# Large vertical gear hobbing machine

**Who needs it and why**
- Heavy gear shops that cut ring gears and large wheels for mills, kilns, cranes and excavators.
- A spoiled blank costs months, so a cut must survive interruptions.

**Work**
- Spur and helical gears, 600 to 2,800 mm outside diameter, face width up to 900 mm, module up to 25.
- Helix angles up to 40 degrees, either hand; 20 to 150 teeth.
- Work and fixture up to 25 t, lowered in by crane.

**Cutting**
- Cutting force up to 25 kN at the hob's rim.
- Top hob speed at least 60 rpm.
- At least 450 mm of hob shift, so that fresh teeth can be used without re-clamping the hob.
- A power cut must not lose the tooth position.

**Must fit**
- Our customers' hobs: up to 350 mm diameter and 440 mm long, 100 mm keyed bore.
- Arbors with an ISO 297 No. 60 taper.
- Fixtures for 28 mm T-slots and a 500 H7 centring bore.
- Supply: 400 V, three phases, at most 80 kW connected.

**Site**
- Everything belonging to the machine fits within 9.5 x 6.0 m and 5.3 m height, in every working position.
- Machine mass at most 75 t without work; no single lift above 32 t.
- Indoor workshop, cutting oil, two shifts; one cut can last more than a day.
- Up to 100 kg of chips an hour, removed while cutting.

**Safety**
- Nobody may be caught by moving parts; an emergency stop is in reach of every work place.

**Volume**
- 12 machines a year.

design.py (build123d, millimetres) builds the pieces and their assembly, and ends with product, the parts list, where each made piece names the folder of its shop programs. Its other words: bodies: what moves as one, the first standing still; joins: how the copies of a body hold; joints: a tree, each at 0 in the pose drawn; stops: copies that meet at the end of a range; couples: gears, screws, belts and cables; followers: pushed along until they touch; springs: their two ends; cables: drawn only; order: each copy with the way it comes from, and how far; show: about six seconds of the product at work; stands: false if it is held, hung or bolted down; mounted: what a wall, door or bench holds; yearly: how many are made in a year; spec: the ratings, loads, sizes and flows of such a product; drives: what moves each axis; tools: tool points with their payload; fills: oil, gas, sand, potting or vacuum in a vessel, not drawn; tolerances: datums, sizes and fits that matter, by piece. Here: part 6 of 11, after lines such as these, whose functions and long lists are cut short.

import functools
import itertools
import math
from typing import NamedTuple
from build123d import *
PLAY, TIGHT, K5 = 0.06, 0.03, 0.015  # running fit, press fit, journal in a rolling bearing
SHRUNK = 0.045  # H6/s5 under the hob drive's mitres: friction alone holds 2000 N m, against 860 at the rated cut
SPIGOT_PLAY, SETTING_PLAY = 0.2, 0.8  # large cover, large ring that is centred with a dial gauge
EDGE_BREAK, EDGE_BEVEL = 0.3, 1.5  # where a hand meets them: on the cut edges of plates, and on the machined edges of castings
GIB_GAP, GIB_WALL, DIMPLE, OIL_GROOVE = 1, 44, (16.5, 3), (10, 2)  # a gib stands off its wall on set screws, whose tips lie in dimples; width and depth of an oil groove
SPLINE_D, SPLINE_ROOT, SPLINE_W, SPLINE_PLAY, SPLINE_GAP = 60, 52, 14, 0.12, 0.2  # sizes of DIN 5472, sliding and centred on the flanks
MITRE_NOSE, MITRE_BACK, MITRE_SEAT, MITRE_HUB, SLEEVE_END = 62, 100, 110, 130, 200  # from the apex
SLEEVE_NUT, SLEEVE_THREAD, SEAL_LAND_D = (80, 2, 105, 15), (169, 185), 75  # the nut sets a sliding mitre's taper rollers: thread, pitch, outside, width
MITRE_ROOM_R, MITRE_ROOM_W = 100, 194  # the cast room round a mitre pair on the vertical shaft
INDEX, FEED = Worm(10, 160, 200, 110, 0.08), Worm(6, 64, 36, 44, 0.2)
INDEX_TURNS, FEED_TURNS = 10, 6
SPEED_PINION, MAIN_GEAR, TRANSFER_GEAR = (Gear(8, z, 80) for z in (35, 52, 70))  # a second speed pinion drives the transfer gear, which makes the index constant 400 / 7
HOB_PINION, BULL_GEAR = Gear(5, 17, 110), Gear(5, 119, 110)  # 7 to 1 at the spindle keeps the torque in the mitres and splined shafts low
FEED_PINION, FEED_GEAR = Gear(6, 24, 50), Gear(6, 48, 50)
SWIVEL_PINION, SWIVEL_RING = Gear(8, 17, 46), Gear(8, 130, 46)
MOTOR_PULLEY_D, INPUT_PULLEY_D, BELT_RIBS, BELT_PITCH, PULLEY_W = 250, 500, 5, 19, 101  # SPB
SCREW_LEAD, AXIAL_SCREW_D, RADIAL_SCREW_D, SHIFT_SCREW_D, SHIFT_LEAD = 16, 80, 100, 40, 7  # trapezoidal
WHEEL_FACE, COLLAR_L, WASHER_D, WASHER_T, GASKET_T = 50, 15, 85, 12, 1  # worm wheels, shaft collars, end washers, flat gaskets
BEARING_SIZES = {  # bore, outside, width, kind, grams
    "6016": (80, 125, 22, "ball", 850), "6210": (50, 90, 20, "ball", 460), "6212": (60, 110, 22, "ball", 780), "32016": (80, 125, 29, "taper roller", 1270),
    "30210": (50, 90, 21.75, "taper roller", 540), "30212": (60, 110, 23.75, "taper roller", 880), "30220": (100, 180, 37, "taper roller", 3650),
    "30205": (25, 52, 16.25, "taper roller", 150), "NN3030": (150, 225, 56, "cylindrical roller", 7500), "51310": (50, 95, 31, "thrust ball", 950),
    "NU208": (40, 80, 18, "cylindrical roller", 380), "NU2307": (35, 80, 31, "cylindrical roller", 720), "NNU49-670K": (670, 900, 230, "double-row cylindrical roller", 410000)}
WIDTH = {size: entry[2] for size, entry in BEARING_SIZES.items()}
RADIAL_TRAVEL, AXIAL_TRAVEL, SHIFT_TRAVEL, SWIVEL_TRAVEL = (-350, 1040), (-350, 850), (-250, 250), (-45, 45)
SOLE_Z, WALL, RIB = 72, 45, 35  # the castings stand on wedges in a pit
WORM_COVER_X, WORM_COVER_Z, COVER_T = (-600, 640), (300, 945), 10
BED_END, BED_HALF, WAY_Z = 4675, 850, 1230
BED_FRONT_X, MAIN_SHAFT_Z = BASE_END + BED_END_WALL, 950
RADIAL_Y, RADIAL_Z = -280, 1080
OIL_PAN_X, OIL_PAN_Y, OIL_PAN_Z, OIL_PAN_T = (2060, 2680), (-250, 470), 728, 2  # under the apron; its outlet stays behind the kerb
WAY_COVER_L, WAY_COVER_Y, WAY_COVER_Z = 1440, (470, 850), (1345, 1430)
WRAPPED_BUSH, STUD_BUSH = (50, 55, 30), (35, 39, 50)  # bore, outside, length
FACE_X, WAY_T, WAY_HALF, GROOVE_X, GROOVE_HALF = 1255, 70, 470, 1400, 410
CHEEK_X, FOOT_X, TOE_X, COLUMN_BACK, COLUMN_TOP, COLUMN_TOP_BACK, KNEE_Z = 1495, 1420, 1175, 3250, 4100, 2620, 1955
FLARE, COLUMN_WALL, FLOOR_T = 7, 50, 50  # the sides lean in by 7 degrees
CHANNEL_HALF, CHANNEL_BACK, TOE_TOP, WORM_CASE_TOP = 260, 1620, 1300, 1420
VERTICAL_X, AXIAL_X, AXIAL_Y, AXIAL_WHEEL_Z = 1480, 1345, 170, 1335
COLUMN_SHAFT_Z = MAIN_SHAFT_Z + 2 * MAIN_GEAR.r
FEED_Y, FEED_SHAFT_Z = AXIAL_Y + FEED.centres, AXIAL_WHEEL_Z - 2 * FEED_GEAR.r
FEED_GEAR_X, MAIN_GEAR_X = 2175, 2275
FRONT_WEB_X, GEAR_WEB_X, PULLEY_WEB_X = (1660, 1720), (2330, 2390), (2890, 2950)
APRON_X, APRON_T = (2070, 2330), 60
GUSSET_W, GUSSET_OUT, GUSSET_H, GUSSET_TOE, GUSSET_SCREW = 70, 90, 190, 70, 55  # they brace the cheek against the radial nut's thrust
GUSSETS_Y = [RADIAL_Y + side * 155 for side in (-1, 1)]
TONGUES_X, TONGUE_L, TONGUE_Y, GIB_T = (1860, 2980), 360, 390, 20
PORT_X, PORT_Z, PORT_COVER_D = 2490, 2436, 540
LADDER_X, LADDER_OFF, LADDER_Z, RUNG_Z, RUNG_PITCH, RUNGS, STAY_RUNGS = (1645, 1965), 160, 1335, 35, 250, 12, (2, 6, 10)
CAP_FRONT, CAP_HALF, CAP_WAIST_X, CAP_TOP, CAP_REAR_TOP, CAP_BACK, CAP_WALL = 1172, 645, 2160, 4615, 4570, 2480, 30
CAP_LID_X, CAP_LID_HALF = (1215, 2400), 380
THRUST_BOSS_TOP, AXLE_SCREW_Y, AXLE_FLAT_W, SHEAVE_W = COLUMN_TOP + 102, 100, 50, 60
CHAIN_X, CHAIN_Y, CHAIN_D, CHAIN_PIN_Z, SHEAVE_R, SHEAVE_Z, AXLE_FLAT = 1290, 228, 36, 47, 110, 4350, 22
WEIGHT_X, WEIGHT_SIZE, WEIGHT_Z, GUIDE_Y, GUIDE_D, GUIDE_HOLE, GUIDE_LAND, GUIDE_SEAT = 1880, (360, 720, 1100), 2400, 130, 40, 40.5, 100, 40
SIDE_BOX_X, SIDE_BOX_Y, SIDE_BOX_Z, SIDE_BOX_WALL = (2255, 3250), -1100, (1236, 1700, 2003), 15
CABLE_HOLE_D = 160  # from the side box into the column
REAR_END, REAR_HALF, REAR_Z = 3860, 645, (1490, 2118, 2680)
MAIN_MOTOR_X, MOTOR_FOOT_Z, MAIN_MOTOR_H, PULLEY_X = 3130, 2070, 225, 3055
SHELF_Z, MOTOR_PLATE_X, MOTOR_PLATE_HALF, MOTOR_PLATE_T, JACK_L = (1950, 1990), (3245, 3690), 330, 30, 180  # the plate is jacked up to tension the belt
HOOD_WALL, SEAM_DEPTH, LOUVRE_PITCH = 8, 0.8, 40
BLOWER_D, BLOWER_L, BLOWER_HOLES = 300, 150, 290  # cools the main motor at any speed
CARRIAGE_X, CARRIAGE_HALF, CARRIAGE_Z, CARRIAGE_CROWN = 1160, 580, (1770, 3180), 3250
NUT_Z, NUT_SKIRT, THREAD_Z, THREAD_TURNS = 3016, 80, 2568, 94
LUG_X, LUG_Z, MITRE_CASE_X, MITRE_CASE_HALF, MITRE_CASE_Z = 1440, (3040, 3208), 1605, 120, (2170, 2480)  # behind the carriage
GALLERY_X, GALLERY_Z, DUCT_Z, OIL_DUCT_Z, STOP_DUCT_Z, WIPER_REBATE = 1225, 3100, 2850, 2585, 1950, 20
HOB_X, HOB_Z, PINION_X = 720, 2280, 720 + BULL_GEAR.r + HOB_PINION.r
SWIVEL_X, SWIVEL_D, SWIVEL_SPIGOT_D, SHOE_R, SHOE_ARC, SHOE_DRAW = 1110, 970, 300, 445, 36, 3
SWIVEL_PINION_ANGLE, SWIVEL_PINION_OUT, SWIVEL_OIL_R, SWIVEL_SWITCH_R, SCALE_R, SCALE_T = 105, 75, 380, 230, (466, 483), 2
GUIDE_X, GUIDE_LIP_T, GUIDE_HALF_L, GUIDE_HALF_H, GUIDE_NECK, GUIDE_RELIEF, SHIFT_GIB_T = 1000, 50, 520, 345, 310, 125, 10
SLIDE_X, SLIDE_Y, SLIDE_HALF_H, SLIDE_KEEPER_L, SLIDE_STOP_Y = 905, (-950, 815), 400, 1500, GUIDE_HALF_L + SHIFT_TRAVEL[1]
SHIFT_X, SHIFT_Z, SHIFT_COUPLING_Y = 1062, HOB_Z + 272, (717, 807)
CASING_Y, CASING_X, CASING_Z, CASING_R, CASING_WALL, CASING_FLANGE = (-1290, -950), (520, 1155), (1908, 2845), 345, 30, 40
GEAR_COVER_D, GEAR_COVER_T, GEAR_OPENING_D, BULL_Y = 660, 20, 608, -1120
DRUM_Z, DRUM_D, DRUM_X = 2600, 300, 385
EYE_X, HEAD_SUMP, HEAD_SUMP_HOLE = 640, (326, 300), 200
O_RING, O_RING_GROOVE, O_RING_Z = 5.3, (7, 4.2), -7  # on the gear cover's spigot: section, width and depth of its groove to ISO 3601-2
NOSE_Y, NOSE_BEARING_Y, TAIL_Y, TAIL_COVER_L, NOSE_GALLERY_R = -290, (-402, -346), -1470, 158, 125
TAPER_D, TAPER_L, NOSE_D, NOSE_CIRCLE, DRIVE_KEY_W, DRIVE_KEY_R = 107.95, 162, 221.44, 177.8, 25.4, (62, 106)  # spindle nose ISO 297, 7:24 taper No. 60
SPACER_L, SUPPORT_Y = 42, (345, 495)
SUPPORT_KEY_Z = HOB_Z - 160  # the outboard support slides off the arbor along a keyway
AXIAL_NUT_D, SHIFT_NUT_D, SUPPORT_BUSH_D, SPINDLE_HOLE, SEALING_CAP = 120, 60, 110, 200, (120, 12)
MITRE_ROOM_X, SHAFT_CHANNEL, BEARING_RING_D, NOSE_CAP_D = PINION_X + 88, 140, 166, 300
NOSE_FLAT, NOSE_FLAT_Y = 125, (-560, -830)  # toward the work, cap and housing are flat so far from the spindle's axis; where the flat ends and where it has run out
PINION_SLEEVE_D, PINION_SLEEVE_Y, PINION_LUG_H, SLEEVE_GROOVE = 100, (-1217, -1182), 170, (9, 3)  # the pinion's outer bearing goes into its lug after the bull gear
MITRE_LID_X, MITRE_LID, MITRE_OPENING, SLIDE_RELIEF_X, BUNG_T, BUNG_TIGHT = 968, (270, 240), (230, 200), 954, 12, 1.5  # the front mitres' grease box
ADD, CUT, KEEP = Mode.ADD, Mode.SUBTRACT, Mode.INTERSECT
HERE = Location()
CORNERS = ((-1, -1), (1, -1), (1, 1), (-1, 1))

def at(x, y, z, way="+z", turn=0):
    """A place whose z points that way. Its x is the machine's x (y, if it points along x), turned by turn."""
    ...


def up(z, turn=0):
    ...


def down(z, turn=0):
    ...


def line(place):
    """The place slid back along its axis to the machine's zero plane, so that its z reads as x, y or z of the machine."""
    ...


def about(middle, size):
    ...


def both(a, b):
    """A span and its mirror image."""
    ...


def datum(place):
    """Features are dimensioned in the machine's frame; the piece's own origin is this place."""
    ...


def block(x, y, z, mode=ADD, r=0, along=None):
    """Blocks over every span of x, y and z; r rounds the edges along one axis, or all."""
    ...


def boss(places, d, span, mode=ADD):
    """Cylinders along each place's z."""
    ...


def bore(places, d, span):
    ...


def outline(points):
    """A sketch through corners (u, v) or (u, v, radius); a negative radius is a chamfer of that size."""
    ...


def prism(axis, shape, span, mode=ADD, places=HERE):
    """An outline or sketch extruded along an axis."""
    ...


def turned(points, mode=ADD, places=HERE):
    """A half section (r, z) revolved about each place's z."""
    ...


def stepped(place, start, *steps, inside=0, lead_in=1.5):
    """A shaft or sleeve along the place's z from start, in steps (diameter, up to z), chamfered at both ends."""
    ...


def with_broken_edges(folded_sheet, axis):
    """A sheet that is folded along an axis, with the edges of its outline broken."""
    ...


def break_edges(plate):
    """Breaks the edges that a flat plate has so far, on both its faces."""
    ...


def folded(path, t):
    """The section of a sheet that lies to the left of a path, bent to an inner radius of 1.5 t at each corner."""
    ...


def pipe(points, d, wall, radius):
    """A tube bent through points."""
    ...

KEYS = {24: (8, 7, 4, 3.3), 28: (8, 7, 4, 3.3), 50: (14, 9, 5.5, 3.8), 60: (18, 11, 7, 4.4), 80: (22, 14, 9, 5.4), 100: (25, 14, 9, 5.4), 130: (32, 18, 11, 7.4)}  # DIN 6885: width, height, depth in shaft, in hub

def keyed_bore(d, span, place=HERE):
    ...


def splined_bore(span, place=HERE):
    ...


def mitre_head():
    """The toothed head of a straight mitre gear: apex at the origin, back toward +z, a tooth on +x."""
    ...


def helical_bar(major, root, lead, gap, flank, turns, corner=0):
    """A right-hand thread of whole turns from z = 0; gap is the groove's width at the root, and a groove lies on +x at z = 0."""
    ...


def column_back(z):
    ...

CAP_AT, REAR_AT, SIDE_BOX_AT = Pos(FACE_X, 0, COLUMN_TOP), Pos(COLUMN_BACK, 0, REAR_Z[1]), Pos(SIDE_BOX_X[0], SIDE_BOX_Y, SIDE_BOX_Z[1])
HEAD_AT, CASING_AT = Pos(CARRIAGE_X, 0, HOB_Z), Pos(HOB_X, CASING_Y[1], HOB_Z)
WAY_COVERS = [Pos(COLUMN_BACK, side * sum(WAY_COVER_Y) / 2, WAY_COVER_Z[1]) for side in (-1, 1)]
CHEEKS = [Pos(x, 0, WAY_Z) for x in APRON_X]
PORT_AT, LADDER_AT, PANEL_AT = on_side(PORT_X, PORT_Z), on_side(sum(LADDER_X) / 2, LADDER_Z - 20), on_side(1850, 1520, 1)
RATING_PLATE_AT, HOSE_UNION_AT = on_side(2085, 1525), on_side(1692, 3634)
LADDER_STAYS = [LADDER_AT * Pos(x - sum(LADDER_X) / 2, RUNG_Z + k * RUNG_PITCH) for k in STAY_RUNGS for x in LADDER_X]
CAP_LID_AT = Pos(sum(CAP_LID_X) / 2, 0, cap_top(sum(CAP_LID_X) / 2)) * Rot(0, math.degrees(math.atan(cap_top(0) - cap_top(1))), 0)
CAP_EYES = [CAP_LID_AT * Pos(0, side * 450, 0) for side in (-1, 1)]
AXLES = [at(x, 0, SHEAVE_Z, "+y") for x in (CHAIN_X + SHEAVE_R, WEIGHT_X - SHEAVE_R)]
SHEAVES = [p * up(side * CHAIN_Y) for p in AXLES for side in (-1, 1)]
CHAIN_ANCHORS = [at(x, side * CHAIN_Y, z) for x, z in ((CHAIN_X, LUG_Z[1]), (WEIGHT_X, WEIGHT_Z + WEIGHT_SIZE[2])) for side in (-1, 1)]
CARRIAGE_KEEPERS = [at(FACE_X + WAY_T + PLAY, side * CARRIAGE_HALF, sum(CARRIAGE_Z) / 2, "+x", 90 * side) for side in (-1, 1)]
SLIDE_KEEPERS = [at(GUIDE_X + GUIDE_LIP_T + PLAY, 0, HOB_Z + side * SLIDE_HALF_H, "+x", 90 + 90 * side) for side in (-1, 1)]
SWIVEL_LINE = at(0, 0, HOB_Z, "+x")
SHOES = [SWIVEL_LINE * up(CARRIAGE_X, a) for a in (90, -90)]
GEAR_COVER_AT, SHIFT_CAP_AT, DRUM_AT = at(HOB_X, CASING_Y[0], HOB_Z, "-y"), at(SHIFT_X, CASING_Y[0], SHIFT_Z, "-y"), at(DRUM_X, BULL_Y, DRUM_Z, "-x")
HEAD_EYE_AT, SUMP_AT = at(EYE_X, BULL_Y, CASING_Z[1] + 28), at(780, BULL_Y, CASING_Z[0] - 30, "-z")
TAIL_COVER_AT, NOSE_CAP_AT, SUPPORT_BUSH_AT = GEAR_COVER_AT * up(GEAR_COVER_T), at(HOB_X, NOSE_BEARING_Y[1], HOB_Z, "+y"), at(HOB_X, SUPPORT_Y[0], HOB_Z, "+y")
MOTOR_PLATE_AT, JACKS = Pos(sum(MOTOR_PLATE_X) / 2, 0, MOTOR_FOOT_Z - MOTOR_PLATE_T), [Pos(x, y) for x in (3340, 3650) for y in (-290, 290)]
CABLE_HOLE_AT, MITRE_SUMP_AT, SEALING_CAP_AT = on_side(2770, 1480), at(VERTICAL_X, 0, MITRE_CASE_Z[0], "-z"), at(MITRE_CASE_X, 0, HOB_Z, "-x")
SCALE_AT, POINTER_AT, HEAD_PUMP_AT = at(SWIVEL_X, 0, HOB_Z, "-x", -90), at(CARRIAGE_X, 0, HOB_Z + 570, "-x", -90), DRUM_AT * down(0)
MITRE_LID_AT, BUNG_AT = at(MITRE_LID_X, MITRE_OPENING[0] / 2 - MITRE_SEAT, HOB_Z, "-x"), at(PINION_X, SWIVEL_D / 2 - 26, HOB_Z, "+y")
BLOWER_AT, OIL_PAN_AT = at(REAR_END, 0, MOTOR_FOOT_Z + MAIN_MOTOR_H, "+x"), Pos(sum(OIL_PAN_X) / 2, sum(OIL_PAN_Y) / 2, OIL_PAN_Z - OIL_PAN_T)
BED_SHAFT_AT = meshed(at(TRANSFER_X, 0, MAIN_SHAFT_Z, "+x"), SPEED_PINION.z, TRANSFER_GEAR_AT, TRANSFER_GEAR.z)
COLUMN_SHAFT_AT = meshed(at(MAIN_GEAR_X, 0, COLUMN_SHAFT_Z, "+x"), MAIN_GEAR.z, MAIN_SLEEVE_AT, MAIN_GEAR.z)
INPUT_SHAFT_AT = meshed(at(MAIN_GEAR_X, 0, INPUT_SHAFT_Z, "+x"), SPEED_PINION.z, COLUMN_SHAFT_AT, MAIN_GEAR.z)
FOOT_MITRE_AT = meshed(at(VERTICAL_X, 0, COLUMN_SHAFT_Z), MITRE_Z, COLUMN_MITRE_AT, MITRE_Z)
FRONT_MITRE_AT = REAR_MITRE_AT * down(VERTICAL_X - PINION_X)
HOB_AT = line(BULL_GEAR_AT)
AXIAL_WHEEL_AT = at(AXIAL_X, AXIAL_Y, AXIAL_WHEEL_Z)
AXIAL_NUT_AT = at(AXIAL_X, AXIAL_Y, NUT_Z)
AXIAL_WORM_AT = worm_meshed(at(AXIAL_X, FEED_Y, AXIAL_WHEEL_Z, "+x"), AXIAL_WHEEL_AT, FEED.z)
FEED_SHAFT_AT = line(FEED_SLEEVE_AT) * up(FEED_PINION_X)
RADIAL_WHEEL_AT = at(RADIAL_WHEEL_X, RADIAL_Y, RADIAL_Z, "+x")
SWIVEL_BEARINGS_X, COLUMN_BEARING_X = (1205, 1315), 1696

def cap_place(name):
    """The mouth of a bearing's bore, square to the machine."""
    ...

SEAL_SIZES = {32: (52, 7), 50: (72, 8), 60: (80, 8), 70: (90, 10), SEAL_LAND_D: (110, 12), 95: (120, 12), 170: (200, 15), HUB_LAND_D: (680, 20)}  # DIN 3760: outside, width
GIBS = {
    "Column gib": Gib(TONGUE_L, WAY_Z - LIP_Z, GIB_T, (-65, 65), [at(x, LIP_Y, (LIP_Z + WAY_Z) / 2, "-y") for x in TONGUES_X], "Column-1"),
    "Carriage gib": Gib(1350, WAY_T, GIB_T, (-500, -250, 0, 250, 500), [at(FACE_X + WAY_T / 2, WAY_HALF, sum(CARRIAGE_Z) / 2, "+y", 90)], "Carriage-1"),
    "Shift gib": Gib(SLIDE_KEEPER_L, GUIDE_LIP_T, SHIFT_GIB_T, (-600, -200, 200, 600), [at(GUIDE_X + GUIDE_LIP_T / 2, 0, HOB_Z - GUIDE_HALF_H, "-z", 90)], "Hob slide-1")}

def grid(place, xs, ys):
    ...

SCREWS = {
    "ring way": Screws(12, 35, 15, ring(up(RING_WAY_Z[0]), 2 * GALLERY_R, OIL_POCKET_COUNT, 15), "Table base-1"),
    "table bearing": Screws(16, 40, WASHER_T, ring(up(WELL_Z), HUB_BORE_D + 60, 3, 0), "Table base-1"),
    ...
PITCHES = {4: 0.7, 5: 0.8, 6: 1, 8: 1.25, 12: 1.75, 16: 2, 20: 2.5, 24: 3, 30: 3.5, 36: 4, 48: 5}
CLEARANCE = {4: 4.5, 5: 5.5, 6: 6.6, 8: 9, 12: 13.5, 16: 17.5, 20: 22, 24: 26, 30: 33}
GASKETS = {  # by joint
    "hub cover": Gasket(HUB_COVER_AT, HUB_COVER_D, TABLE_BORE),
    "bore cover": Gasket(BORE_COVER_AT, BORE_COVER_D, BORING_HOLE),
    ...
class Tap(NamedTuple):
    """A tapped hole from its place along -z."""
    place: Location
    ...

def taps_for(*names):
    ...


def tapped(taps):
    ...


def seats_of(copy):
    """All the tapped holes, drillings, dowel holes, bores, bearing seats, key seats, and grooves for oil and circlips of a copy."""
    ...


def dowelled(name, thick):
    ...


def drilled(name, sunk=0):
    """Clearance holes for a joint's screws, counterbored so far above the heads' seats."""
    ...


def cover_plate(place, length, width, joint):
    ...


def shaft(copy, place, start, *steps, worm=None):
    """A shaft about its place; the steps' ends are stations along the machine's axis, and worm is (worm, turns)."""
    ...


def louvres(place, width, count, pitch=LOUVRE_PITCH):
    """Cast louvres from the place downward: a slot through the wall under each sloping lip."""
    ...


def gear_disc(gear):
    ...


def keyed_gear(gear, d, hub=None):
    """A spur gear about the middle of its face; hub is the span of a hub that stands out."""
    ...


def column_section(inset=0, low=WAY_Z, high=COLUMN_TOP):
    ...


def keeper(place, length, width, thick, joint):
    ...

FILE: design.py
def make_carriage_keeper():
    return keeper(CARRIAGE_KEEPERS[0], CARRIAGE_Z[1] - CARRIAGE_Z[0], CARRIAGE_HALF - GROOVE_HALF - 5, 50, "carriage keepers")


def make_slide_keeper():
    with BuildPart() as strip:
        block(about(0, SLIDE_KEEPER_L), (0, SLIDE_HALF_H - GUIDE_NECK - 5), (0, 45))
        with datum(SLIDE_KEEPERS[0]):
            tapped(taps_for("slide keeper 0"))
    return strip.part


def make_gib(name):
    length, width, thick, stations, *_ = GIBS[name]
    with BuildPart() as gib:
        block(about(0, length), about(0, width), (PLAY, thick))
        bore(grid(up(thick), stations, (0,)), DIMPLE[0], (-DIMPLE[1], 0))
    return gib.part


NUT_TAPS = [tap._replace(place=Pos(APRON_X[0] - APRON_X[1], 0) * tap.place) for tap in taps_for("radial nut", "gussets")]  # both cheeks are alike
GUSSET_SPANS = [about(y, GUSSET_W) for y in GUSSETS_Y]
CHEEK_SPAN, SLEEVE_LINES = (APRON_X[0], APRON_X[0] + APRON_T), [line(BED_SHAFT_AT), line(FEED_SHAFT_AT)]
CHEEK_BORES = [(line(RADIAL_WHEEL_AT) * up(CHEEK_SPAN[1]), 140, APRON_T), *((p * up(CHEEK_SPAN[1]), 112, APRON_T) for p in SLEEVE_LINES),
               *((p * end, *BEARING_SIZES["6016"][1:3]) for p in SLEEVE_LINES for end in (down(CHEEK_SPAN[0]), up(CHEEK_SPAN[1])))]


def make_apron_cheek():
    """Hangs under the column and carries the two sliding gears and the radial nut."""
    edge, back = GUSSET_SPANS[0][0], CHEEK_SPAN[1]
    with BuildPart() as cheek, datum(CHEEKS[0]):
        prism("x", [(edge, WAY_Z), (edge, RADIAL_Z - 85, 60), (0, MAIN_SHAFT_Z - 125, 200), (FEED_Y + 105, FEED_SHAFT_Z - 90, 60), (FEED_Y + 105, WAY_Z)], CHEEK_SPAN)
        prism("y", [(back, WAY_Z), (back, WAY_Z - GUSSET_H), (back + GUSSET_OUT, WAY_Z - GUSSET_TOE, 20), (back + GUSSET_OUT, WAY_Z)], GUSSET_SPANS)
        block(CHEEK_SPAN, (-110, 110), (OIL_PAN_Z, MAIN_SHAFT_Z - 80))  # foot for the oil pan
        for mouth, d, depth in CHEEK_BORES:
            bore(mouth, d, (-depth, 0))
        tapped(NUT_TAPS)
        seats_of("Apron cheek-1")
    return cheek.part


def sleeve_gear(gear, x):
    """A gear that slides on a splined shaft, with a journal at each end."""
    front, rear = APRON_X[0] + APRON_T - x, APRON_X[1] - x
    with BuildPart() as wheel:
        stepped(HERE, front - WIDTH["6016"], (80 + K5, front), (92, rear), (80 + K5, rear + WIDTH["6016"]))
        add(gear_disc(gear))
        splined_bore((front - WIDTH["6016"], rear + WIDTH["6016"]))
    return wheel.part


def make_main_sleeve_gear():
    return sleeve_gear(MAIN_GEAR, MAIN_GEAR_X)


def make_feed_sleeve_gear():
    return sleeve_gear(FEED_GEAR, FEED_GEAR_X)


def make_speed_pinion():
    return keyed_gear(SPEED_PINION, 60)


def make_sliding_mitre_gear():
    start, end = SLEEVE_THREAD
    with BuildPart() as gear:
        stepped(HERE, MITRE_BACK - 2, (90, MITRE_SEAT), (80 + K5, start - 4), (SLEEVE_NUT[0] - 3, start), (SLEEVE_NUT[0], end), (SEAL_LAND_D, SLEEVE_END))
        add(mitre_head())
        splined_bore((0, SLEEVE_END))
    return gear.part

def make_column_shaft():
    return shaft("Column shaft-1", COLUMN_SHAFT_AT, VERTICAL_X + MITRE_NOSE + 1, (50 + SHRUNK, VERTICAL_X + MITRE_HUB), (60 + K5, COLUMN_BEARING_X + 15), (59, MAIN_GEAR_X - 55), (60 + K5, MAIN_GEAR_X + MAIN_GEAR.face / 2),
                 (70, GEAR_WEB_X[1] - WIDTH["30212"]), (60 + K5, GEAR_WEB_X[1]))


def make_input_shaft():
    return shaft("Input shaft-1", INPUT_SHAFT_AT, MAIN_GEAR_X - SPEED_PINION.face / 2 + 1, (60 + K5, GEAR_WEB_X[1]), (70, PULLEY_WEB_X[1] - WIDTH["30212"]), (60 + K5, PULLEY_X + PULLEY_W / 2 - 1))


def make_axial_worm():
    return shaft("Axial worm-1", AXIAL_WORM_AT, TOE_X, (50 + K5, TOE_X + WIDTH["30210"]), (58, FRONT_WEB_X[1] - 25), (70, FRONT_WEB_X[1] + 10), (58, FEED_GEAR_X - FEED_GEAR.face / 2), (50 + K5, GEAR_WEB_X[0] + WIDTH["30210"]),
                 worm=(FEED, FEED_TURNS))


def make_vertical_shaft():
    return shaft("Vertical shaft-1", FOOT_MITRE_AT, COLUMN_SHAFT_Z + 65, (SPLINE_D - PLAY, COLUMN_TOP + FLOOR_T - WIDTH["6210"]), (50 + K5, COLUMN_TOP + FLOOR_T + 20))


AXIAL_THREAD_Z, THRUST_THREAD_Z = (THREAD_Z, THREAD_Z + THREAD_TURNS * SCREW_LEAD), (THRUST_BOSS_TOP + 1, THRUST_BOSS_TOP + 30)


def axial_screw_blank():
    return shaft("Axial screw-1", AXIAL_WHEEL_AT, AXIAL_WHEEL_Z - WHEEL_FACE / 2 + 1, (60 + K5, WORM_CASE_TOP), (SEAL_LAND_D, THREAD_Z - 25), (60, THREAD_Z), (AXIAL_SCREW_D, AXIAL_THREAD_Z[1]), (60, COLUMN_TOP),
                 (50 + K5, COLUMN_TOP + WIDTH["51310"]), (WRAPPED_BUSH[0] - PLAY, THRUST_BOSS_TOP - WIDTH["51310"]), (50, THRUST_BOSS_TOP - 3), (47, THRUST_THREAD_Z[0]), (50, THRUST_THREAD_Z[1]))


def make_axial_screw():
    with BuildPart() as screw:
        add(axial_screw_blank())
        with datum(AXIAL_WHEEL_AT):
            bore(line(AXIAL_WHEEL_AT), 2 * AXIAL_SCREW_D, AXIAL_THREAD_Z)
            add(line(AXIAL_WHEEL_AT) * up(THREAD_Z) * helical_bar(AXIAL_SCREW_D, AXIAL_SCREW_D - 18, SCREW_LEAD, 5.6, 15, THREAD_TURNS))  # Tr80x16, ISO 2904
    return screw.part


def make_axial_nut():
    with BuildPart() as nut:
        stepped(HERE, -NUT_SKIRT, (110, 0), (165, LUG_Z[0] - NUT_Z), (AXIAL_NUT_D - PLAY, LUG_Z[1] - NUT_Z), inside=AXIAL_SCREW_D)
        with datum(AXIAL_NUT_AT):
            drilled("axial nut")
            seats_of("Axial nut-1")
    return nut.part


def belt_grooves(depth):
    """(height over the datum diameter, z) across the SPB grooves, 38 degrees."""
    half = lambda high: 7 + high * math.tan(math.radians(19))
    return [(high, (k - (BELT_RIBS - 1) / 2) * BELT_PITCH + side * half(high)) for k in range(BELT_RIBS) for side, high in ((-1, 3.5), (-1, 3.5 - depth), (1, 3.5 - depth), (1, 3.5))]


def make_pulley(d):
    r, half = d / 2, PULLEY_W / 2
    with BuildPart() as pulley:
        turned([(0, -half), (r + 3.5, -half), *((r + high, z) for high, z in belt_grooves(17.5)), (r + 3.5, half), (0, half)])
        if d == INPUT_PULLEY_D:
            turned([(65, 14, 8), (r - 32, 14, 8), (r - 30, half), (60, half)], CUT, [HERE, down(0)])
        keyed_bore(60, (-half, half))
    return pulley.part


WEIGHT_TAPS = [Tap(Pos(0, y, WEIGHT_SIZE[2]), 24, PITCHES[24], 56) for y in (-CHAIN_Y, CHAIN_Y)]


def make_counterweight():
    length, width, high = WEIGHT_SIZE
    with BuildPart() as weight:
        block(about(0, length), about(0, width), (0, high), r=25, along="z")
        rods = [Pos(0, y) for y in (-GUIDE_Y, GUIDE_Y)]
        bore(rods, GUIDE_HOLE, (0, high))
        block((-GUIDE_D, length), [about(y, 60) for y in (-GUIDE_Y, GUIDE_Y)], (GUIDE_LAND, high - GUIDE_LAND), CUT, 20, "z")  # cast recesses, so that the rods bear only at the ends
        tapped(WEIGHT_TAPS)
    return weight.part


def make_guide_rod():
    with BuildPart() as rod:
        stepped(HERE, 0, (GUIDE_D + TIGHT, GUIDE_SEAT), (GUIDE_D - PLAY, COLUMN_TOP - WAY_Z + 20))
    return rod.part


FORK_W, FORK_Z = 16, (25, 65)


def make_chain_anchor():
    with BuildPart() as anchor:
        stepped(HERE, -48, (24, 0), (46, FORK_Z[1]), lead_in=3)
        block((-25, 25), about(0, FORK_W), FORK_Z, CUT)
        bore(at(0, 0, CHAIN_PIN_Z, "+y"), 12, (-25, 25))
    return anchor.part


def cap_body(inset=0, floor=0):
    plan = [(CAP_FRONT + inset, CAP_HALF - inset), (CAP_WAIST_X, WAY_HALF + 6 - inset), (COLUMN_TOP_BACK + 10, WAY_HALF + 6 - inset)]
    prism("z", plan + [(x, -y) for x, y in plan[::-1]], (COLUMN_TOP + floor, CAP_TOP))
    prism("y", [(CAP_FRONT, COLUMN_TOP), (COLUMN_TOP_BACK - inset, COLUMN_TOP), (CAP_BACK - inset, CAP_REAR_TOP - inset), (CAP_FRONT, CAP_TOP - inset)], (-CAP_HALF, CAP_HALF), KEEP)


def make_column_cap():
    with BuildPart() as cap, datum(CAP_AT):
        cap_body()
        fillet([e for e in cap.edges() if e.center().Z > 1 and abs(e.center().X + FACE_X - CAP_WAIST_X) > 1], 24)
        with BuildPart(mode=CUT), datum(CAP_AT):  # room of the chain sheaves
            cap_body(CAP_WALL, FLOOR_T)
            block((AXLES[0].position.X - 50, AXLES[1].position.X + 50), both(*about(AXLE_SCREW_Y, 44)), (COLUMN_TOP, SHEAVE_Z - AXLE_FLAT), CUT)
            bore(line(AXIAL_WHEEL_AT), 130, (COLUMN_TOP, THRUST_BOSS_TOP))
            block((AXIAL_X + 52, AXIAL_X + 82), about(AXIAL_Y, 36), (COLUMN_TOP, THRUST_BOSS_TOP + 12), CUT)
            boss(CAP_EYES, 110, (-90, 0), CUT)
        opening = (CAP_LID_X[1] - CAP_LID_X[0]) / 2 - 15, CAP_LID_HALF - 30
        prism("z", [(a * opening[0], b * opening[1], 40) for a, b in CORNERS], (-CAP_WALL - 5, 5), CUT, CAP_LID_AT)
        bore([line(p) for p in CHAIN_ANCHORS], 50, (COLUMN_TOP, THRUST_BOSS_TOP))
        turned([(0, -1), (95, -1), (95, 10, 5), (72, 10, 4), (72, 3), (0, 3)], places=at(CAP_FRONT, 0, 4470, "-x"))  # round plaque
        turned([(0, -15), (20, -15), (20, 18, 6), (0, 18)], places=at(CAP_FRONT + 55, 10 - CAP_HALF, CAP_TOP - 70, "-y"))  # breather
        drilled("cap")
        dowelled("cap", FLOOR_T)
        seats_of("Column cap-1")
    return cap.part


def make_cap_lid():
    with BuildPart() as lid:
        block(about(0, CAP_LID_X[1] - CAP_LID_X[0]), about(0, 2 * CAP_LID_HALF), (0, SCREWS["cap lid"].grip), r=15, along="z")
        break_edges(lid)
        with datum(CAP_LID_AT):
            drilled("cap lid")
    return lid.part


def make_sheave_axle():
    shoulder, end = CHAIN_Y - SHEAVE_W / 2, CHAIN_Y + SHEAVE_W / 2 + 9
    with BuildPart() as axle:
        stepped(HERE, -end, (50 + K5, -shoulder), (60, shoulder), (50 + K5, end))
        with datum(AXLES[0]):
            drilled("axles", 40)
            seats_of("Sheave axle-1")
        block((-30, 30), (AXLE_FLAT, 30), both(*about(AXLE_SCREW_Y, AXLE_FLAT_W)), CUT)
    return axle.part


def make_chain_sheave():
    tread, half = 2 * SHEAVE_R - CHAIN_D, SHEAVE_W / 2
    with BuildPart() as sheave:
        stepped(HERE, -half, (tread + 30, 9 - half), (tread, half - 9), (tread + 30, half), inside=80)
        with datum(SHEAVES[0]):
            seats_of("Chain sheave-1")
    return sheave.part


def make_motor_bracket():
    low, seam, _ = REAR_Z
    inside = (25 - REAR_HALF, REAR_HALF - 25)
    with BuildPart() as bracket, datum(REAR_AT):
        prism("y", [(COLUMN_BACK, low), (REAR_END, low, 60), (REAR_END, seam), (column_back(seam) + 1, seam), (COLUMN_BACK, KNEE_Z + 3)], (-REAR_HALF, REAR_HALF))
        fillet([e for e in bracket.edges() if abs(e.center().Y) > REAR_HALF - 1 and e.center().X > 100 and e.center().Z < -1], 35)
        block((COLUMN_BACK + 50, REAR_END - 70), (40 - REAR_HALF, REAR_HALF - 40), (low, low + 50), CUT, 20, "z")
        block((COLUMN_BACK + 50, REAR_END - 25), inside, (low + 45, SHELF_Z[0]), CUT, 20, "z")
        block((column_back(seam) - 30, REAR_END - 20), inside, (SHELF_Z[1], seam), CUT, 20, "z")
        block((COLUMN_BACK + 50, COLUMN_BACK + 260), both(380, 570), SHELF_Z, CUT, 30, "z")  # hand holes
        block((COLUMN_BACK + 30, REAR_END - 90), both(inside[1], REAR_HALF - HOOD_WALL), (seam, seam + 40))  # rim that takes the hood
        block((COLUMN_BACK, COLUMN_BACK + 20), (-340, 340), (WAY_Z + 25, low))  # shuts the belt's room
        drilled("motor bracket")
        seats_of("Motor bracket-1")
    return bracket.part


def make_motor_plate():
    with BuildPart() as plate, datum(MOTOR_PLATE_AT):
        block(MOTOR_PLATE_X, (-MOTOR_PLATE_HALF, MOTOR_PLATE_HALF), (MOTOR_FOOT_Z - MOTOR_PLATE_T, MOTOR_FOOT_Z), r=25, along="z")
        bore(JACKS, CLEARANCE[24], (SHELF_Z[1], MOTOR_FOOT_Z))
        bore(SCREWS["main motor"].places, 16, (-MOTOR_PLATE_T, 0))  # tapped through
    return plate.part


def make_motor_hood():
    _, seam, top = REAR_Z
    with BuildPart() as hood, datum(REAR_AT):
        block((COLUMN_TOP_BACK, REAR_END), (-REAR_HALF, REAR_HALF), (KNEE_Z, top), r=35)
        block((COLUMN_TOP_BACK + HOOD_WALL, REAR_END - HOOD_WALL), about(0, 2 * (REAR_HALF - HOOD_WALL)), (KNEE_Z + HOOD_WALL, top - HOOD_WALL), CUT, 27)
        prism("y", [(column_back(seam) + 2, seam), (REAR_END + 1, seam), (REAR_END + 1, top + 1), (column_back(top + 1) + 2, top + 1)], (-BED_HALF, BED_HALF), KEEP)
        block([about(x, 6) for x in (COLUMN_BACK, 3690)], both(REAR_HALF - SEAM_DEPTH, REAR_HALF), (seam, top - 40), CUT)  # seams
        block((COLUMN_TOP_BACK, REAR_END), both(REAR_HALF - SEAM_DEPTH, REAR_HALF), (seam, seam + 5), CUT)
        louvres(at(3470, -REAR_HALF, 2325, "-y"), 255, 3)
        louvres(at(3470, REAR_HALF, 2325, "+y", 180), 255, 3)
        bore(BLOWER_AT, BLOWER_D - 10, (-HOOD_WALL, 0))  # the motor's air
        seats_of("Motor hood-1")
        drilled("motor hood")
    return hood.part


def side_box_body(z, inset=0):
    block((SIDE_BOX_X[0] + inset, SIDE_BOX_X[1] - inset), (SIDE_BOX_Y + inset, -WAY_HALF), (SIDE_BOX_Z[0] + inset, SIDE_BOX_Z[2] - inset), r=35 - inset)
    block(SIDE_BOX_X, (SIDE_BOX_Y, 0), z, KEEP)


def make_side_box():
    (low, seam, _), wall = SIDE_BOX_Z, SIDE_BOX_WALL
    with BuildPart() as box, datum(SIDE_BOX_AT):
        side_box_body((low, seam))
        prism("x", column_section(), SIDE_BOX_X, CUT)
        with BuildPart(mode=CUT), datum(SIDE_BOX_AT):
            side_box_body((low, seam), wall)
            prism("x", column_section(-wall / math.cos(math.radians(FLARE))), SIDE_BOX_X, CUT)
        block([about(p.position.X, 80) for p in SCREWS["side hood"].places], (SIDE_BOX_Y + HOOD_WALL, SIDE_BOX_Y + 26), (seam - 40, seam + 35))
        block((2765, SIDE_BOX_X[1] - 35), (SIDE_BOX_Y - 5, SIDE_BOX_Y), (low + 35, 1380), r=8, along="y")  # pad over the cable entries
        turned([(0, -2), (30, -2), (30, 8, 4), (0, 8)], places=at(2445, SIDE_BOX_Y, 1635, "-y"))  # blind boss
        block((SIDE_BOX_X[0] + 35, SIDE_BOX_X[1] - 35), (SIDE_BOX_Y, SIDE_BOX_Y + SEAM_DEPTH), about(1430, 6), CUT)  # seam
        block((SIDE_BOX_X[0], SIDE_BOX_X[0] + wall), about(-850, 24), (1355, 1510), CUT, 10, "x")  # oil level slot
        bore(CABLE_HOLE_AT, CABLE_HOLE_D, (-1, wall + 1))
        drilled("side box")
        seats_of("Side box-1")
    return box.part


def make_side_box_hood():
    _, seam, top = SIDE_BOX_Z
    with BuildPart() as hood, datum(SIDE_BOX_AT):
        side_box_body((seam, top))
        with BuildPart(mode=CUT), datum(SIDE_BOX_AT):
            side_box_body((seam, top), HOOD_WALL)
        prism("x", column_section(-2), SIDE_BOX_X, CUT)
        block(SIDE_BOX_X, (SIDE_BOX_Y, SIDE_BOX_Y + SEAM_DEPTH), (seam, seam + 5), CUT)  # seam
        for x, width in ((2410, 185), (2762, 285), (3110, 185)):
            louvres(at(x, SIDE_BOX_Y, 1918, "-y"), width, 5)
        block((SIDE_BOX_X[0], SIDE_BOX_X[0] + HOOD_WALL), about(-1000, 50), (1780, 1905), CUT, 20, "x")  # hand hole
        block((3115, 3235), (-830, -WAY_HALF), (top - 30, top), CUT, 20, "z")  # for the conduit
        drilled("side hood")
    return hood.part


CONDUIT_D, CONDUIT_OFF, CONDUIT_START = 50, 58, 235
HORN_BORES = [(at(CONDUIT_START + 40, 0, CONDUIT_OFF, "+x"), d, depth) for d, depth in ((CONDUIT_D - 6, 135), (CONDUIT_D - TIGHT, 40))]


def make_port_cover():
    with BuildPart() as cover:
        turned([(0, 12), (PORT_COVER_D / 2 - 50, 12), (PORT_COVER_D / 2 - 50, 0), (PORT_COVER_D / 2, 0), (PORT_COVER_D / 2, 30, 10), (0, 30)])
        turned([(0, 0), (12, 0), (50, 130, 60), (50, CONDUIT_START + 40, 8), (0, CONDUIT_START + 40)], places=at(0, 0, CONDUIT_OFF, "+x"))  # cable horn
        for mouth, d, depth in HORN_BORES:
            bore(mouth, d, (-depth, 0))
        block((110, 200), (-24, 24), (0, CONDUIT_OFF + 12), CUT, 15, "z")
        with datum(PORT_AT):
            drilled("port cover", 15)
    return cover.part


def make_conduit():
    with BuildPart() as conduit:
        pipe([(CONDUIT_START, 0, CONDUIT_OFF), (575, 0, CONDUIT_OFF), (700, -455, CONDUIT_OFF)], CONDUIT_D, 2, 125)
    return conduit.part


def make_rating_plate():
    return cover_plate(RATING_PLATE_AT, 160, 135, "rating plate")


RAIL, RUNG_D = (12, 40), 18


def make_ladder_rail():
    with BuildPart() as rail:
        block(about(0, RAIL[0]), (0, 2 * RUNG_Z + (RUNGS - 1) * RUNG_PITCH), about(0, RAIL[1]))
        bore([at(0, RUNG_Z + k * RUNG_PITCH, 0, "+x") for k in range(RUNGS)], RUNG_D, about(0, RAIL[0]))
    return rail.part


def make_ladder_rung():
    with BuildPart() as rung:
        Cylinder(RUNG_D / 2, LADDER_X[1] - LADDER_X[0] + 4)
    return rung.part


def make_ladder_stay():
    with BuildPart() as stay:
        prism("x", folded([(-70, 0), (5, 0), (5, LADDER_OFF - RAIL[1] / 2)], COVER_T), (-20, 20))
        with datum(LADDER_STAYS[0]):
            drilled("ladder")
    return stay.part


def folded_way_cover():
    half, drop = (WAY_COVER_Y[1] - WAY_COVER_Y[0]) / 2, WAY_COVER_Z[0] - WAY_COVER_Z[1]
    with BuildPart() as cover:
        prism("x", folded([(half, drop), (half, 0), (-half, 0), (-half, drop)], 5), (2, WAY_COVER_L))
        with datum(WAY_COVERS[0]):
            drilled("way covers")
    return cover.part


def make_way_cover():
    return with_broken_edges(folded_way_cover(), Axis.X)


# ---------------------------------------------------------------- carriage and hob head
def slot_arc(steps, arc, mode=ADD, place=HERE):
    """An arc about +x of the swivel's slot circle, its section in steps (half width, depth)."""
    section = Plane.XZ * outline([(SHOE_R + side * half, deep) for side in (1, -1) for half, deep in steps[::side]])
    add(place * up(0, -arc / 2) * Solid.revolve(section, arc, Axis.Z), mode=mode)


def make_clamp_shoe():
    with BuildPart() as shoe:
        slot_arc([(17.7, SHOE_DRAW), (17.7, 25), (27, 25), (27, 46)], SHOE_ARC)
        with datum(SHOES[0]):
            seats_of("Clamp shoe-1")
    return shoe.part


SHOE_SLOT = [(18, 0), (18, 25), (28, 25), (28, 48)]  # T-slot 36, DIN 650
CARRIAGE_FLANKS = -WAY_HALF - PLAY, WAY_HALF + GIB_T + GIB_GAP


def make_carriage():
    low, high = CARRIAGE_Z
    with BuildPart() as carriage, datum(HEAD_AT):
        prism("x", [(-CARRIAGE_HALF, low), (CARRIAGE_HALF, low), (CARRIAGE_HALF, high), (WAY_HALF, high), (200, CARRIAGE_CROWN, 400), (-200, CARRIAGE_CROWN, 400), (-WAY_HALF, high), (-CARRIAGE_HALF, high)], (CARRIAGE_X, FACE_X))
        block((FACE_X, FACE_X + WAY_T + PLAY), [(-CARRIAGE_HALF, CARRIAGE_FLANKS[0]), (CARRIAGE_FLANKS[1], CARRIAGE_HALF)], CARRIAGE_Z)
        block((FACE_X - 30, FACE_X), both(CHANNEL_HALF - 2, WAY_HALF - 1), [(low, low + WIPER_REBATE), (high - WIPER_REBATE, CARRIAGE_CROWN)], CUT)  # for the wipers
        block((FACE_X, LUG_X), about(0, 2 * CHANNEL_HALF - 8), LUG_Z)  # lug of nut and chains
        block((FACE_X, LUG_X), (-170, 80), (LUG_Z[0] + WALL, LUG_Z[1] - WALL), CUT, 20, "x")
        block((FACE_X, MITRE_CASE_X), (-MITRE_CASE_HALF, MITRE_CASE_HALF), MITRE_CASE_Z)  # case of the mitre pair
        block((SWIVEL_BEARINGS_X[1], VERTICAL_X + MITRE_ROOM_R), about(0, MITRE_ROOM_W), (MITRE_CASE_Z[0], HOB_Z + MITRE_SEAT), CUT, 15, "z")
        block((CARRIAGE_X + 35, FACE_X), (100, CHANNEL_HALF - 10), about(DUCT_Z, 60), CUT, 10, "x")  # the cable duct opens here
        block((GALLERY_X - 15, FACE_X), (200, CHANNEL_HALF - 10), about(OIL_DUCT_Z, 40), CUT, 10, "x")  # and the oil hose's duct here
        slot_arc(SHOE_SLOT, 360, CUT, SHOES[0])
        slot_arc([(28, 25), (28, FACE_X - CARRIAGE_X)], SHOE_ARC + 1, CUT, SWIVEL_LINE * up(CARRIAGE_X))  # the shoes go in here
        seats_of("Carriage-1")
    return carriage.part


STAND_PIPE = (70, 2.5, 45)  # holds the oil round the vertical shaft: diameter, wall, length


def make_mitre_sump():
    with BuildPart() as plate:
        block(*GASKETS["mitre sump"].outside, (0, SCREWS["mitre sump"].grip), r=10, along="z")
        bore(HERE, STAND_PIPE[0], (0, SCREWS["mitre sump"].grip))
        with datum(MITRE_SUMP_AT):
            drilled("mitre sump")
    return plate.part


def make_stand_pipe():
    d, wall, length = STAND_PIPE
    with BuildPart() as tube:
        boss(HERE, d, (-length, 0))
        bore(HERE, d - 2 * wall, (-length, 0))
    return tube.part


def make_bearing_ring():
    with BuildPart() as plate:  # shuts in the bearings of a sliding mitre gear
        boss(HERE, BEARING_RING_D, (0, SCREWS["foot mitre"].grip))
        bore(HERE, 113, (0, SCREWS["foot mitre"].grip))
        with datum(cap_place("foot mitre 1")):
            drilled("foot mitre")
    return plate.part


def make_swivel_shaft():
    return shaft("Swivel shaft-1", FRONT_MITRE_AT, PINION_X + MITRE_NOSE + 1, (50 + SHRUNK, PINION_X + MITRE_HUB), (60 + K5, VERTICAL_X - MITRE_HUB - 1), (50 + SHRUNK, VERTICAL_X - MITRE_NOSE - 1))


def make_swivel_plate():
    lip, (wide, deep), length = GUIDE_X + GUIDE_LIP_T, OIL_GROOVE, (-GUIDE_HALF_L, GUIDE_HALF_L)
    section = [(GUIDE_X + 5, GUIDE_RELIEF), (GUIDE_X, GUIDE_RELIEF), (GUIDE_X, GUIDE_HALF_H), (lip, GUIDE_HALF_H), (lip, GUIDE_NECK), (SWIVEL_X, GUIDE_NECK)]
    with BuildPart() as plate, datum(HEAD_AT):
        boss(SWIVEL_LINE, SWIVEL_D + 3 * TIGHT, (SWIVEL_X, CARRIAGE_X))
        stepped(SWIVEL_LINE, CARRIAGE_X - 5, (SWIVEL_SPIGOT_D - PLAY, SWIVEL_BEARINGS_X[0] - 3))
        turned([(SWIVEL_OIL_R + a * wide / 2, CARRIAGE_X + b * deep) for a, b in CORNERS], CUT, SWIVEL_LINE)
        prism("y", [(x, HOB_Z + side * z) for side in (1, -1) for x, z in section[::side]], length)
        block((GUIDE_X, PINION_X + SHAFT_CHANNEL / 2), (-GUIDE_HALF_L, -SLEEVE_END), about(HOB_Z, SHAFT_CHANNEL), CUT)  # cast channel of the pinion shaft
        block((MITRE_LID_X, lip), (-SLEEVE_END, MITRE_LID_AT.position.Y + MITRE_LID[0] / 2), about(HOB_Z, MITRE_LID[1]), r=15, along="x")
        block((MITRE_LID_X + 6, lip), (0, GUIDE_HALF_L), about(HOB_Z, SHAFT_CHANNEL + 36))
        block((MITRE_LID_X, MITRE_ROOM_X), about(MITRE_LID_AT.position.Y, MITRE_OPENING[0]), about(HOB_Z, MITRE_OPENING[1]), CUT, 12, "x")  # room of the front mitre pair
        block(about(PINION_X, SHAFT_CHANNEL), (0, GUIDE_HALF_L), about(HOB_Z, SHAFT_CHANNEL), CUT, 10, "y")  # tunnel for the pinion shaft's end and the boring bar
        for joint in ("shoe 0", "shoe 1"):
            drilled(joint)
            dowelled(joint, CARRIAGE_X - SWIVEL_X)
        seats_of("Swivel plate-1")
    return plate.part


def make_mitre_bung():
    with BuildPart() as bung:  # shuts the grease box's tunnel
        block(*2 * [about(0, SHAFT_CHANNEL + BUNG_TIGHT)], (0, BUNG_T), r=10 + BUNG_TIGHT / 2, along="z")
    return bung.part


def make_mitre_lid():
    return cover_plate(MITRE_LID_AT, *MITRE_LID, "mitre lid")


def scale_ticks():
    """A tick for each degree and a longer one for each five: angle, and the span of its radius."""
    return [(a, (SCALE_R[1] - (7 if a % 5 else 12), SCALE_R[1] - 1)) for a in range(SWIVEL_TRAVEL[0], SWIVEL_TRAVEL[1] + 1)]


def make_swivel_scale():
    with BuildPart() as strip:
        add(up(0, -48) * Solid.revolve(Plane.XZ * outline([(SCALE_R[a > 0], SCALE_T * (b > 0)) for a, b in CORNERS]), 96, Axis.Z))
        with datum(SCALE_AT):
            drilled("scale")
        add([up(0, a) * Solid.make_box(outer - inner, 0.2, 0.3, Plane((inner, -0.1, SCALE_T - 0.3))) for a, (inner, outer) in scale_ticks()], mode=CUT)
    return strip.part


def make_pointer():
    tip, reach = SCALE_R[1] - 3 + HOB_Z - POINTER_AT.position.Z, CARRIAGE_X - SWIVEL_X + SCALE_T + 1
    with BuildPart() as pointer:
        prism("y", folded([(tip, reach), (-30, reach), (-30, 0), (22, 0)], SCREWS["pointer"].grip), (-12, 12))
        prism("z", [(tip, -0.5), (tip + 25, -12), (22, -12), (22, 12), (tip + 25, 12), (tip, 0.5)], (0, 2 * reach), KEEP)
        with datum(POINTER_AT):
            drilled("pointer")
    return pointer.part


def make_swivel_ring():
    with BuildPart() as gear:
        add(gear_disc(SWIVEL_RING))
        bore(HERE, SWIVEL_D, about(0, SWIVEL_RING.face))
        block(about(0, KEYS[50][0]), about(0, SWIVEL_D + 2 * KEYS[50][3]), about(0, SWIVEL_RING.face), CUT)
    return gear.part


def make_swivel_pinion():
    with BuildPart() as pinion:
        add(gear_disc(SWIVEL_PINION))
        splined_bore(about(0, SWIVEL_PINION.face))
    return pinion.part


SLIDE_FLANKS = HOB_Z - GUIDE_HALF_H - SHIFT_GIB_T - GIB_GAP, HOB_Z + GUIDE_HALF_H
SUPPORT_KEYWAY = (SLIDE_X, SLIDE_X + KEYS[100][3]), (SUPPORT_Y[0] - 20, SLIDE_Y[1] + 20), about(SUPPORT_KEY_Z, KEYS[100][0] + TIGHT)


def make_hob_slide():
    (start, end), (bottom, top), back, nose = SLIDE_Y, about(HOB_Z, 2 * SLIDE_HALF_H), GUIDE_X + GUIDE_LIP_T + PLAY, NOSE_BEARING_Y[1]
    with BuildPart() as slide, datum(HEAD_AT):
        prism("y", [(SLIDE_X, bottom, 20), (back, bottom), (back, top), (SLIDE_X, top, 20)], SLIDE_Y)
        block((GUIDE_X, back), SLIDE_Y, SLIDE_FLANKS, CUT)
        turned([(0, start), (215, start), (215, start + 150, 100), (NOSE_CAP_D / 2, nose - 130, 100), (NOSE_CAP_D / 2, nose), (0, nose)], places=at(HOB_X, 0, HOB_Z, "+y"))  # spindle housing
        prism("z", [(HOB_X - NOSE_FLAT, nose), (HOB_X - NOSE_FLAT, NOSE_FLAT_Y[0]), (HOB_X - 220, NOSE_FLAT_Y[1]), (HOB_X - 220, nose)], (bottom, top), CUT)
        prism("y", [(HOB_X, HOB_Z - 125), (SLIDE_X, HOB_Z - 200), (SLIDE_X, HOB_Z + 200), (HOB_X, HOB_Z + 125)], (start, nose))
        block((GUIDE_X - 25, CARRIAGE_X - 10), (SLIDE_STOP_Y, end), about(SHIFT_Z, 176))  # carries the shift motor
        block((GUIDE_X, GUIDE_X + 40), (-SLIDE_STOP_Y - 50, -SLIDE_STOP_Y), (HOB_Z - 300, HOB_Z - 150))  # end stop
        block((SLIDE_RELIEF_X, GUIDE_X), SLIDE_Y, about(HOB_Z, 2 * GUIDE_RELIEF), CUT)
        block(*SUPPORT_KEYWAY, CUT, 12, "x")
        for k in range(2):
            drilled(f"slide keeper {k}", GUIDE_X + GUIDE_LIP_T - SLIDE_X)
        seats_of("Hob slide-1")
    return slide.part


def casing_outline(inset=0):
    (front, back), (low, top), middle = CASING_X, CASING_Z, HOB_X + 13
    r, back = middle - HOB_X + CASING_R, back - inset / 2
    with BuildSketch(mode=Mode.PRIVATE) as sketch:
        add(outline([(middle, low + inset), (back, low + inset, 40), (back, top - 200, 300), (back - 38 - inset / 2, top - inset, 30), (front + inset, top - inset, 35), (front + inset, HOB_Z)]))
        with Locations((middle, low + r)):
            Circle(r - inset)
        fillet(sketch.vertices().sort_by_distance((front, HOB_Z + 270, 0))[0], 40)
    return sketch.sketch.face()

def make_gear_casing():
    outer, inner = CASING_Y
    flange = (inner - CASING_FLANGE, inner)
    with BuildPart() as casing, datum(CASING_AT):
        prism("y", casing_outline(), CASING_Y)
        fillet(casing.edges().group_by(Axis.Y)[0], 18)
        chamfer(casing.edges().group_by(Axis.Y)[-1], EDGE_BEVEL)
        boss(DRUM_AT, DRUM_D, (DRUM_X - CASING_X[0] - 25, 0))  # drum of the head's oil pump
        boss(HEAD_EYE_AT, 115, (-35, 0))
        prism("z", [(a * HEAD_SUMP[0] / 2, b * HEAD_SUMP[1] / 2, 15) for a, b in CORNERS], (-55, 0), places=SUMP_AT)
        prism("y", casing_outline(CASING_WALL), (outer + CASING_WALL, flange[0]), CUT)
        boss(HEAD_EYE_AT, 115, (-100, -35))
        boss(SHIFT_CAP_AT, 100, (-50, -CASING_WALL))
        block((HOB_X + GEAR_OPENING_D / 2 + 3, CASING_X[1] - 5), (outer + CASING_WALL, PINION_SLEEVE_Y[1]), about(HOB_Z, PINION_LUG_H))  # lug of the pinion's outer bearing
        block((HOB_X, PINION_X + PINION_SLEEVE_D / 2 + 5), (outer + CASING_WALL, PINION_SLEEVE_Y[0]), about(HOB_Z, PINION_SLEEVE_D + 10), CUT, 30, "y")  # its sleeve goes in here
        bore(DRUM_AT, DRUM_D - 70, (-220, 0))
        bore(SUMP_AT, HEAD_SUMP_HOLE, (-90, 0))
        bore(HOB_AT, SPINDLE_HOLE, flange)
        drilled("casing")
        dowelled("casing", CASING_FLANGE)
        seats_of("Gear casing-1")
    return casing.part


def make_gear_cover():
    spigot = (GEAR_OPENING_D - SPIGOT_PLAY) / 2
    with BuildPart() as cover:
        turned([(80, -66), (125, -66), (135, -2, 15), (spigot - 20, -2), (spigot - 20, -15), (spigot, -15, 2), (spigot, 0), (GEAR_COVER_D / 2, 0), (GEAR_COVER_D / 2, GEAR_COVER_T, 4), (80, GEAR_COVER_T)])
        turned([(spigot + a * O_RING_GROOVE[1], O_RING_Z + b * O_RING_GROOVE[0] / 2) for a, b in CORNERS], CUT)
        with datum(GEAR_COVER_AT):
            drilled("gear cover", 13)
            seats_of("Gear cover-1")
    return cover.part


def make_tail_cover():
    with BuildPart() as cover:
        turned([(76, 0), (128, 0), (128, 14, 4), (84, 14, 8), (84, TAIL_COVER_L, 8), (52, TAIL_COVER_L), (52, 70), (76, 30)])
        bore(up(TAIL_COVER_L), SEAL_SIZES[95][0], (-SEAL_SIZES[95][1], 0))
        with datum(TAIL_COVER_AT):
            drilled("tail cover", 8)
    return cover.part


def make_nose_cap():
    with BuildPart() as cap:  # clamps the nose bearing, holds its seal and laps the nose as a labyrinth
        turned([(SEAL_SIZES[170][0] / 2, 0), (NOSE_CAP_D / 2, 0), (NOSE_CAP_D / 2, 30, 8), (NOSE_D / 2 + 0.5, 30), (NOSE_D / 2 + 0.5, 17), (SEAL_SIZES[170][0] / 2, 17)])
        block((-NOSE_CAP_D, -NOSE_FLAT), about(0, NOSE_CAP_D), (0, 30), CUT)
        with datum(NOSE_CAP_AT):
            drilled("nose cap", 13)
    return cap.part


def make_shift_cap():
    with BuildPart() as cap:
        turned([(0, 20), (22, 20), (22, 0), (82, 0), (82, 16, 5), (36, 16, 6), (34, 58, 10), (0, 58)])
        with datum(SHIFT_CAP_AT):
            drilled("shift cap", 10)
    return cap.part


def make_drum_cover():
    with BuildPart() as cover:
        turned([(0, 0), (DRUM_D / 2, 0), (DRUM_D / 2, 20, 5), (105, 20), (95, 34, 8), (30, 38), (28, 62, 6), (0, 62)])
        with datum(DRUM_AT):
            drilled("drum cover", 13)
            seats_of("Drum cover-1")
    return cover.part


def make_head_sump():
    return cover_plate(SUMP_AT, *HEAD_SUMP, "head sump")


def make_bull_gear():
    half = BULL_GEAR.face / 2
    with BuildPart() as gear:
        add(keyed_gear(BULL_GEAR, 130))
        turned([(115, 25, 10), (BULL_GEAR.r - 50, 25, 10), (BULL_GEAR.r - 45, half), (110, half)], CUT, [HERE, down(0)])
    return gear.part
